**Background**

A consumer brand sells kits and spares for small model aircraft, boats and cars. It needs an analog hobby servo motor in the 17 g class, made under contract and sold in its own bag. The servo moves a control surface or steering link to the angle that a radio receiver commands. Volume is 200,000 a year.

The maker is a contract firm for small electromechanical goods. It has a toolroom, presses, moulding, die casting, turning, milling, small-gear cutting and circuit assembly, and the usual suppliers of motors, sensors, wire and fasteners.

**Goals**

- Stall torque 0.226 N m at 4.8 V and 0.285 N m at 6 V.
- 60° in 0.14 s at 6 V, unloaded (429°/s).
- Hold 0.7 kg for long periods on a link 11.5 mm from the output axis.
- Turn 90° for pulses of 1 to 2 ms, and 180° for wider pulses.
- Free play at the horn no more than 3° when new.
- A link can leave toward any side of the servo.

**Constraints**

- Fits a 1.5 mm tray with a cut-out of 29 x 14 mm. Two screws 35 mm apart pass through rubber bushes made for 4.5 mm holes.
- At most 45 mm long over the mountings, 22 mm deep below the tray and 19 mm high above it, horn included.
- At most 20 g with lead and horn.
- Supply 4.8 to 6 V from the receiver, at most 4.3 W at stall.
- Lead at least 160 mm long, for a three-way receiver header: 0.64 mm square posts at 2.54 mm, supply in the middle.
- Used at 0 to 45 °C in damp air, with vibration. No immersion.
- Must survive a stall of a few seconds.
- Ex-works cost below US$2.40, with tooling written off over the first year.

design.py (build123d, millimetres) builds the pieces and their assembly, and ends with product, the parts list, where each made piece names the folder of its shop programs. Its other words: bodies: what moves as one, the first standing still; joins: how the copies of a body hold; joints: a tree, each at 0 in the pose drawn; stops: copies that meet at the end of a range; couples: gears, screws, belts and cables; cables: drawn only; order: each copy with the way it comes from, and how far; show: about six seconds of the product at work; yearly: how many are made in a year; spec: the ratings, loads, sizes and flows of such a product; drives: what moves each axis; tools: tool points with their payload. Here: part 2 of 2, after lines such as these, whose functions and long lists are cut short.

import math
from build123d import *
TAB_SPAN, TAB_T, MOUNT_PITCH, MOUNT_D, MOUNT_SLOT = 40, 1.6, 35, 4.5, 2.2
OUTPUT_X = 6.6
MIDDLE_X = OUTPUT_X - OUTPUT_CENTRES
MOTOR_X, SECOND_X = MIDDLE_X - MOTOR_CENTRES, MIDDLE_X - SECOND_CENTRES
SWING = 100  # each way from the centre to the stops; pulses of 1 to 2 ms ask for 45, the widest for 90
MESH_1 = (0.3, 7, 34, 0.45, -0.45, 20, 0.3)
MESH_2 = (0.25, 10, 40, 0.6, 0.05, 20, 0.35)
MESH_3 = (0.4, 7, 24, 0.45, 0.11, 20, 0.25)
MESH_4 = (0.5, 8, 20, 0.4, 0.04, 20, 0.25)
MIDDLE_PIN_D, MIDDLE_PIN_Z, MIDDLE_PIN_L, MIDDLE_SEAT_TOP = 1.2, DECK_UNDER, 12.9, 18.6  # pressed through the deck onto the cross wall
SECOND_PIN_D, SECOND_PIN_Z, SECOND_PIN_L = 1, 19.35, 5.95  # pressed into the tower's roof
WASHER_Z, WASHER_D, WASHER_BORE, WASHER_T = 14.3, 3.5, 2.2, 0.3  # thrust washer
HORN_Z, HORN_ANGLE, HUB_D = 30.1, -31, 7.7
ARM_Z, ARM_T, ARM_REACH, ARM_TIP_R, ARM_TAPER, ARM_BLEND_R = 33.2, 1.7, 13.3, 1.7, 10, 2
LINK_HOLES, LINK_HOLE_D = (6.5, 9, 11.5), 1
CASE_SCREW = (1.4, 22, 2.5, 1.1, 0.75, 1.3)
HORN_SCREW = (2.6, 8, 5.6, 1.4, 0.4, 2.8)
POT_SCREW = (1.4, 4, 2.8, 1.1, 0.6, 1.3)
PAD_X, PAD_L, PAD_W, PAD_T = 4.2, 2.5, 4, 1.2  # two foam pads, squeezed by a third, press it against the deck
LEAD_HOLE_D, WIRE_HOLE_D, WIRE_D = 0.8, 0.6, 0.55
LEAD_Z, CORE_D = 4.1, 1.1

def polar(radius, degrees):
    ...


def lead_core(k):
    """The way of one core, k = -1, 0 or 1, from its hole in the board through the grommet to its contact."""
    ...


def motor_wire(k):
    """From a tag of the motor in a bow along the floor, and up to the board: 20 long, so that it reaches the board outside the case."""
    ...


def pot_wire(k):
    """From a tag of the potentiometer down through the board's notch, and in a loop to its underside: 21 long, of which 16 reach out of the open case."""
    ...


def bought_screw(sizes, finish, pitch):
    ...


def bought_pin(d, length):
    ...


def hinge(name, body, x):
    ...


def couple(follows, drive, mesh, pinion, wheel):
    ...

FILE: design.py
MOTOR = "brushed DC motor N20, 12 x 10 x 15, 6 V, 12800 rpm, 3 mN m and 0.72 A at stall, knurled shaft 1 mm"
POT = "servo potentiometer 5 kOhm 10% linear, 9 mm, 240 deg, flatted shaft"
PLUG = "JR servo plug for supply and signal, 6 V DC 3 A, 3 ways at 2.54 mm, gold-plated crimp contacts"
ABOVE, BELOW = [0, 0, 1], [0, 0, -1]
LINK_X, LINK_Y = polar(LINK_HOLES[-1], HORN_ANGLE)
LINK_POINT = [OUTPUT_X + LINK_X, LINK_Y, ARM_Z + ARM_T]
STALL_NM = 0.33  # the motor's own stall at 6 V through the train, with no loss in bridge and lead

product = {
    "name": "Analog mini servo with plastic gears",
    "yearly": 200000,
    "pieces": {
        "Top cover": {"folder": "top_cover", "material": "ABS", "finish": "black plastic"},
        "Middle case": {"folder": "middle_case", "material": "ABS", "finish": "black plastic"},
        "Bottom cover": {"folder": "bottom_cover", "material": "ABS", "finish": "black plastic"},
        "Motor pinion": {"folder": "motor_pinion", "material": "brass C360", "finish": "brass"},
        "First gear": {"folder": "first_gear", "material": "acetal (POM)", "finish": "white plastic"},
        "Second gear": {"folder": "second_gear", "material": "PA6-GF30", "finish": "white plastic"},
        "Third gear": {"folder": "third_gear", "material": "PBT-GF30", "finish": "white plastic"},
        "Output gear": {"folder": "output_gear", "material": "PA6-GF30", "finish": "white plastic"},
        "Output bush": {"folder": "output_bush", "material": "acetal (POM)", "finish": "black plastic"},
        "Horn": {"folder": "horn", "material": "PA6", "finish": "white plastic"},
        "Grommet": {"folder": "grommet", "material": "TPE", "finish": "black rubber"},
        "Control board": {"folder": "control_board", "material": "FR4", "finish": "green plastic"},
        "Case screw": bought_screw(CASE_SCREW, "nickel", 0.45),
        "Horn screw": bought_screw(HORN_SCREW, "blackened steel", 0.9),
        "Potentiometer screw": bought_screw(POT_SCREW, "nickel", 0.45),
        "Middle pin": bought_pin(MIDDLE_PIN_D, MIDDLE_PIN_L),
        "Second pin": bought_pin(SECOND_PIN_D, SECOND_PIN_L),
        "Thrust washer": {"bought": f"nylon thrust washer {WASHER_BORE} x {WASHER_D} x {WASHER_T}", "material": "PA6", "finish": "white plastic"},
        "Motor pad": {"bought": f"self-adhesive polyurethane foam pad {PAD_L} x {PAD_W} x {PAD_T}", "material": "foam", "finish": "black foam"},
        "Motor can": {"bought": MOTOR, "material": "steel", "finish": "zinc steel", "grams": 4.2},
        "Motor rotor": {"bought": MOTOR, "material": "steel", "finish": "copper", "grams": 1.8},
        "Potentiometer": {"bought": POT, "material": "PBT-GF30", "finish": "dark green plastic", "grams": 0.8},
        "Potentiometer shaft": {"bought": POT, "material": "brass", "finish": "brass", "grams": 0.4},
        "Plug housing": {"bought": PLUG, "material": "PA6", "finish": "black plastic", "grams": 0.25},
        "Plug contact": {"bought": PLUG, "material": "phosphor bronze", "finish": "gold", "grams": 0.07},
    },
    "bodies": {
        "case": ["Middle case-1"],
        "output shaft": ["Output gear-1", "Horn-1", "Horn screw-1", "Potentiometer shaft-1"],
        "third idler": ["Third gear-1"],
        "second idler": ["Second gear-1"],
        "first idler": ["First gear-1"],
        "rotor": ["Motor rotor-1", "Motor pinion-1"],
    },
    "joins": [
        ["Motor pinion-1", "Motor rotor-1", "press"],
        ["Motor can-1", "Middle case-1", "press"],
        *[[pin, seat, "press"] for pin in ("Middle pin-1", "Second pin-1") for seat in ("Middle case-1", "Top cover-1")],
        ["Output bush-1", "Top cover-1", "press"],
        ["Potentiometer shaft-1", "Output gear-1", "press"],
        ["Horn-1", "Output gear-1", "press"],
        ["Motor pad-1", "Bottom cover-1", "glue"],
        ["Motor pad-2", "Bottom cover-1", "glue"],
    ],
    "joints": [
        {**hinge("output", "output shaft", OUTPUT_X), "range": [-SWING, SWING]},
        hinge("gear 3", "third idler", MIDDLE_X),
        hinge("gear 2", "second idler", SECOND_X),
        hinge("gear 1", "first idler", MIDDLE_X),
        hinge("motor", "rotor", MOTOR_X),
    ],
    "stops": [{"joint": "output", "at": side * SWING, "between": ["Output gear-1", "Middle case-1"]} for side in (-1, 1)],
    "couples": [
        couple("gear 3", "output", MESH_4, "Third gear-1", "Output gear-1"),
        couple("gear 2", "gear 3", MESH_3, "Second gear-1", "Third gear-1"),
        couple("gear 1", "gear 2", MESH_2, "First gear-1", "Second gear-1"),
        couple("motor", "gear 1", MESH_1, "Motor pinion-1", "First gear-1"),
    ],
    "drives": [{"joint": "output", "by": ["Motor can-1", "Motor rotor-1"], "rated": 0.226, "peak": 0.285, "speed": 429, "brake": False}],
    "tools": [{"on": "Horn-1", "at": LINK_POINT, "payload_kg": 0.7}],
    # Supply: 4.8 to 6 V from the receiver, 0.7 A at stall and 1.3 A for an instant on reversal, through the red and brown cores of the lead to J1 of the board.
    # Reference: 3.3 V, 3 mA, from the regulator U1, for the potentiometer, the timing and the comparators U2 and U3.
    # Command: pulses at 50 Hz through the orange core to U2; 1 to 2 ms turn the horn 90 degrees, 0.55 to 2.6 ms 180. Without pulses or supply the drive stops; there is no stop button or brake.
    # Motor: from the MOSFET bridge Q2, Q3, Q6 and Q7 (1.7 A) through J3 and two wires. Potentiometer (RV1): three wires to the board and U2.
    "cables": [
        *[{"d": CORE_D, "finish": finish, "through": lead_core(k)} for k, finish in ((-1, "#8a4a42 plastic"), (0, "#dc2846 plastic"), (1, "#d8842e plastic"))],
        *[{"d": WIRE_D, "finish": finish, "through": motor_wire(k)} for k, finish in enumerate(("black plastic", "red plastic"))],
        *[{"d": WIRE_D, "finish": finish, "through": pot_wire(k)} for k, finish in enumerate(("green plastic", "yellow plastic", "red plastic"))],
    ],
    "order": [
        {"put": ["Middle case-1"]},
        {"put": ["Middle pin-1", "Second pin-1"], "from": ABOVE, "travel": 14},
        {"put": ["Potentiometer-1", "Potentiometer shaft-1"], "from": BELOW, "travel": 20},
        {"put": ["Potentiometer screw-1"], "from": BELOW, "travel": 15},
        {"group": "motor", "steps": [{"put": ["Motor can-1", "Motor rotor-1"]}, {"put": ["Motor pinion-1"], "from": ABOVE, "travel": 5}]},
        {"put": ["@motor"], "from": BELOW, "travel": 20},
        # All that is in so far is pressed or screwed. The case stands upright for the gears, on a post that backs the potentiometer
        {"put": ["Thrust washer-1"], "from": ABOVE, "travel": 10},
        {"put": ["First gear-1"], "from": ABOVE, "travel": 14},
        {"put": ["Second gear-1"], "from": ABOVE, "travel": 14},
        {"put": ["Third gear-1"], "from": ABOVE, "travel": 14},
        {"put": ["Output gear-1"], "from": ABOVE, "travel": 16},
        # Teeth, pins and journals are greased before the cover goes on
        {"group": "lid", "steps": [{"put": ["Top cover-1"]}, {"put": ["Output bush-1"], "from": BELOW, "travel": 14}]},
        {"put": ["@lid"], "from": ABOVE, "travel": 18},
        # The case is turned onto its tabs. The board comes on the lead with grommet and plug, and is soldered to the five inner wires beside the case.
        # At a pulse of 1.5 ms the potentiometer is turned until the output stands at 0, and its screw is tightened; then the wires are folded in.
        {"put": ["Control board-1"], "from": BELOW, "travel": 10},
        {"put": ["Grommet-1"], "from": BELOW, "travel": 8},
        {"group": "base", "steps": [{"put": ["Bottom cover-1"]}, {"put": ["Motor pad-1", "Motor pad-2"], "from": ABOVE, "travel": 8}]},
        {"put": ["@base"], "from": BELOW, "travel": 10},
        {"put": [f"Case screw-{n}" for n in range(1, 5)], "from": BELOW, "travel": 25},
        {"put": ["Horn-1"], "from": ABOVE, "travel": 8},
        {"put": ["Horn screw-1"], "from": ABOVE, "travel": 12},
        {"put": ["Plug housing-1", "Plug contact-1", "Plug contact-2", "Plug contact-3"], "from": [0, -1, 0], "travel": 10},
    ],
    "show": [
        {"move": {"output": 45}, "seconds": 0.8},
        {"move": {"output": -45}, "seconds": 1.2},
        {"move": {"output": 90}, "seconds": 1.4},
        {"move": {"output": -90}, "seconds": 1.6},
        {"move": {"output": 0}, "seconds": 1},
    ],
    "spec": {
        "grams": 17,
        "volts": 6,
        "watts": 4.3,
        "mates": [["Top cover-1", f"holes {MOUNT_PITCH}"]],
        "loads": [{"joint": "output", "newton_metres": STALL_NM},
                  {"on": "Horn-1", "newtons": 1000 * STALL_NM / LINK_HOLES[-1], "way": [*polar(1, HORN_ANGLE + 90), 0], "at": LINK_POINT}],
    },
}
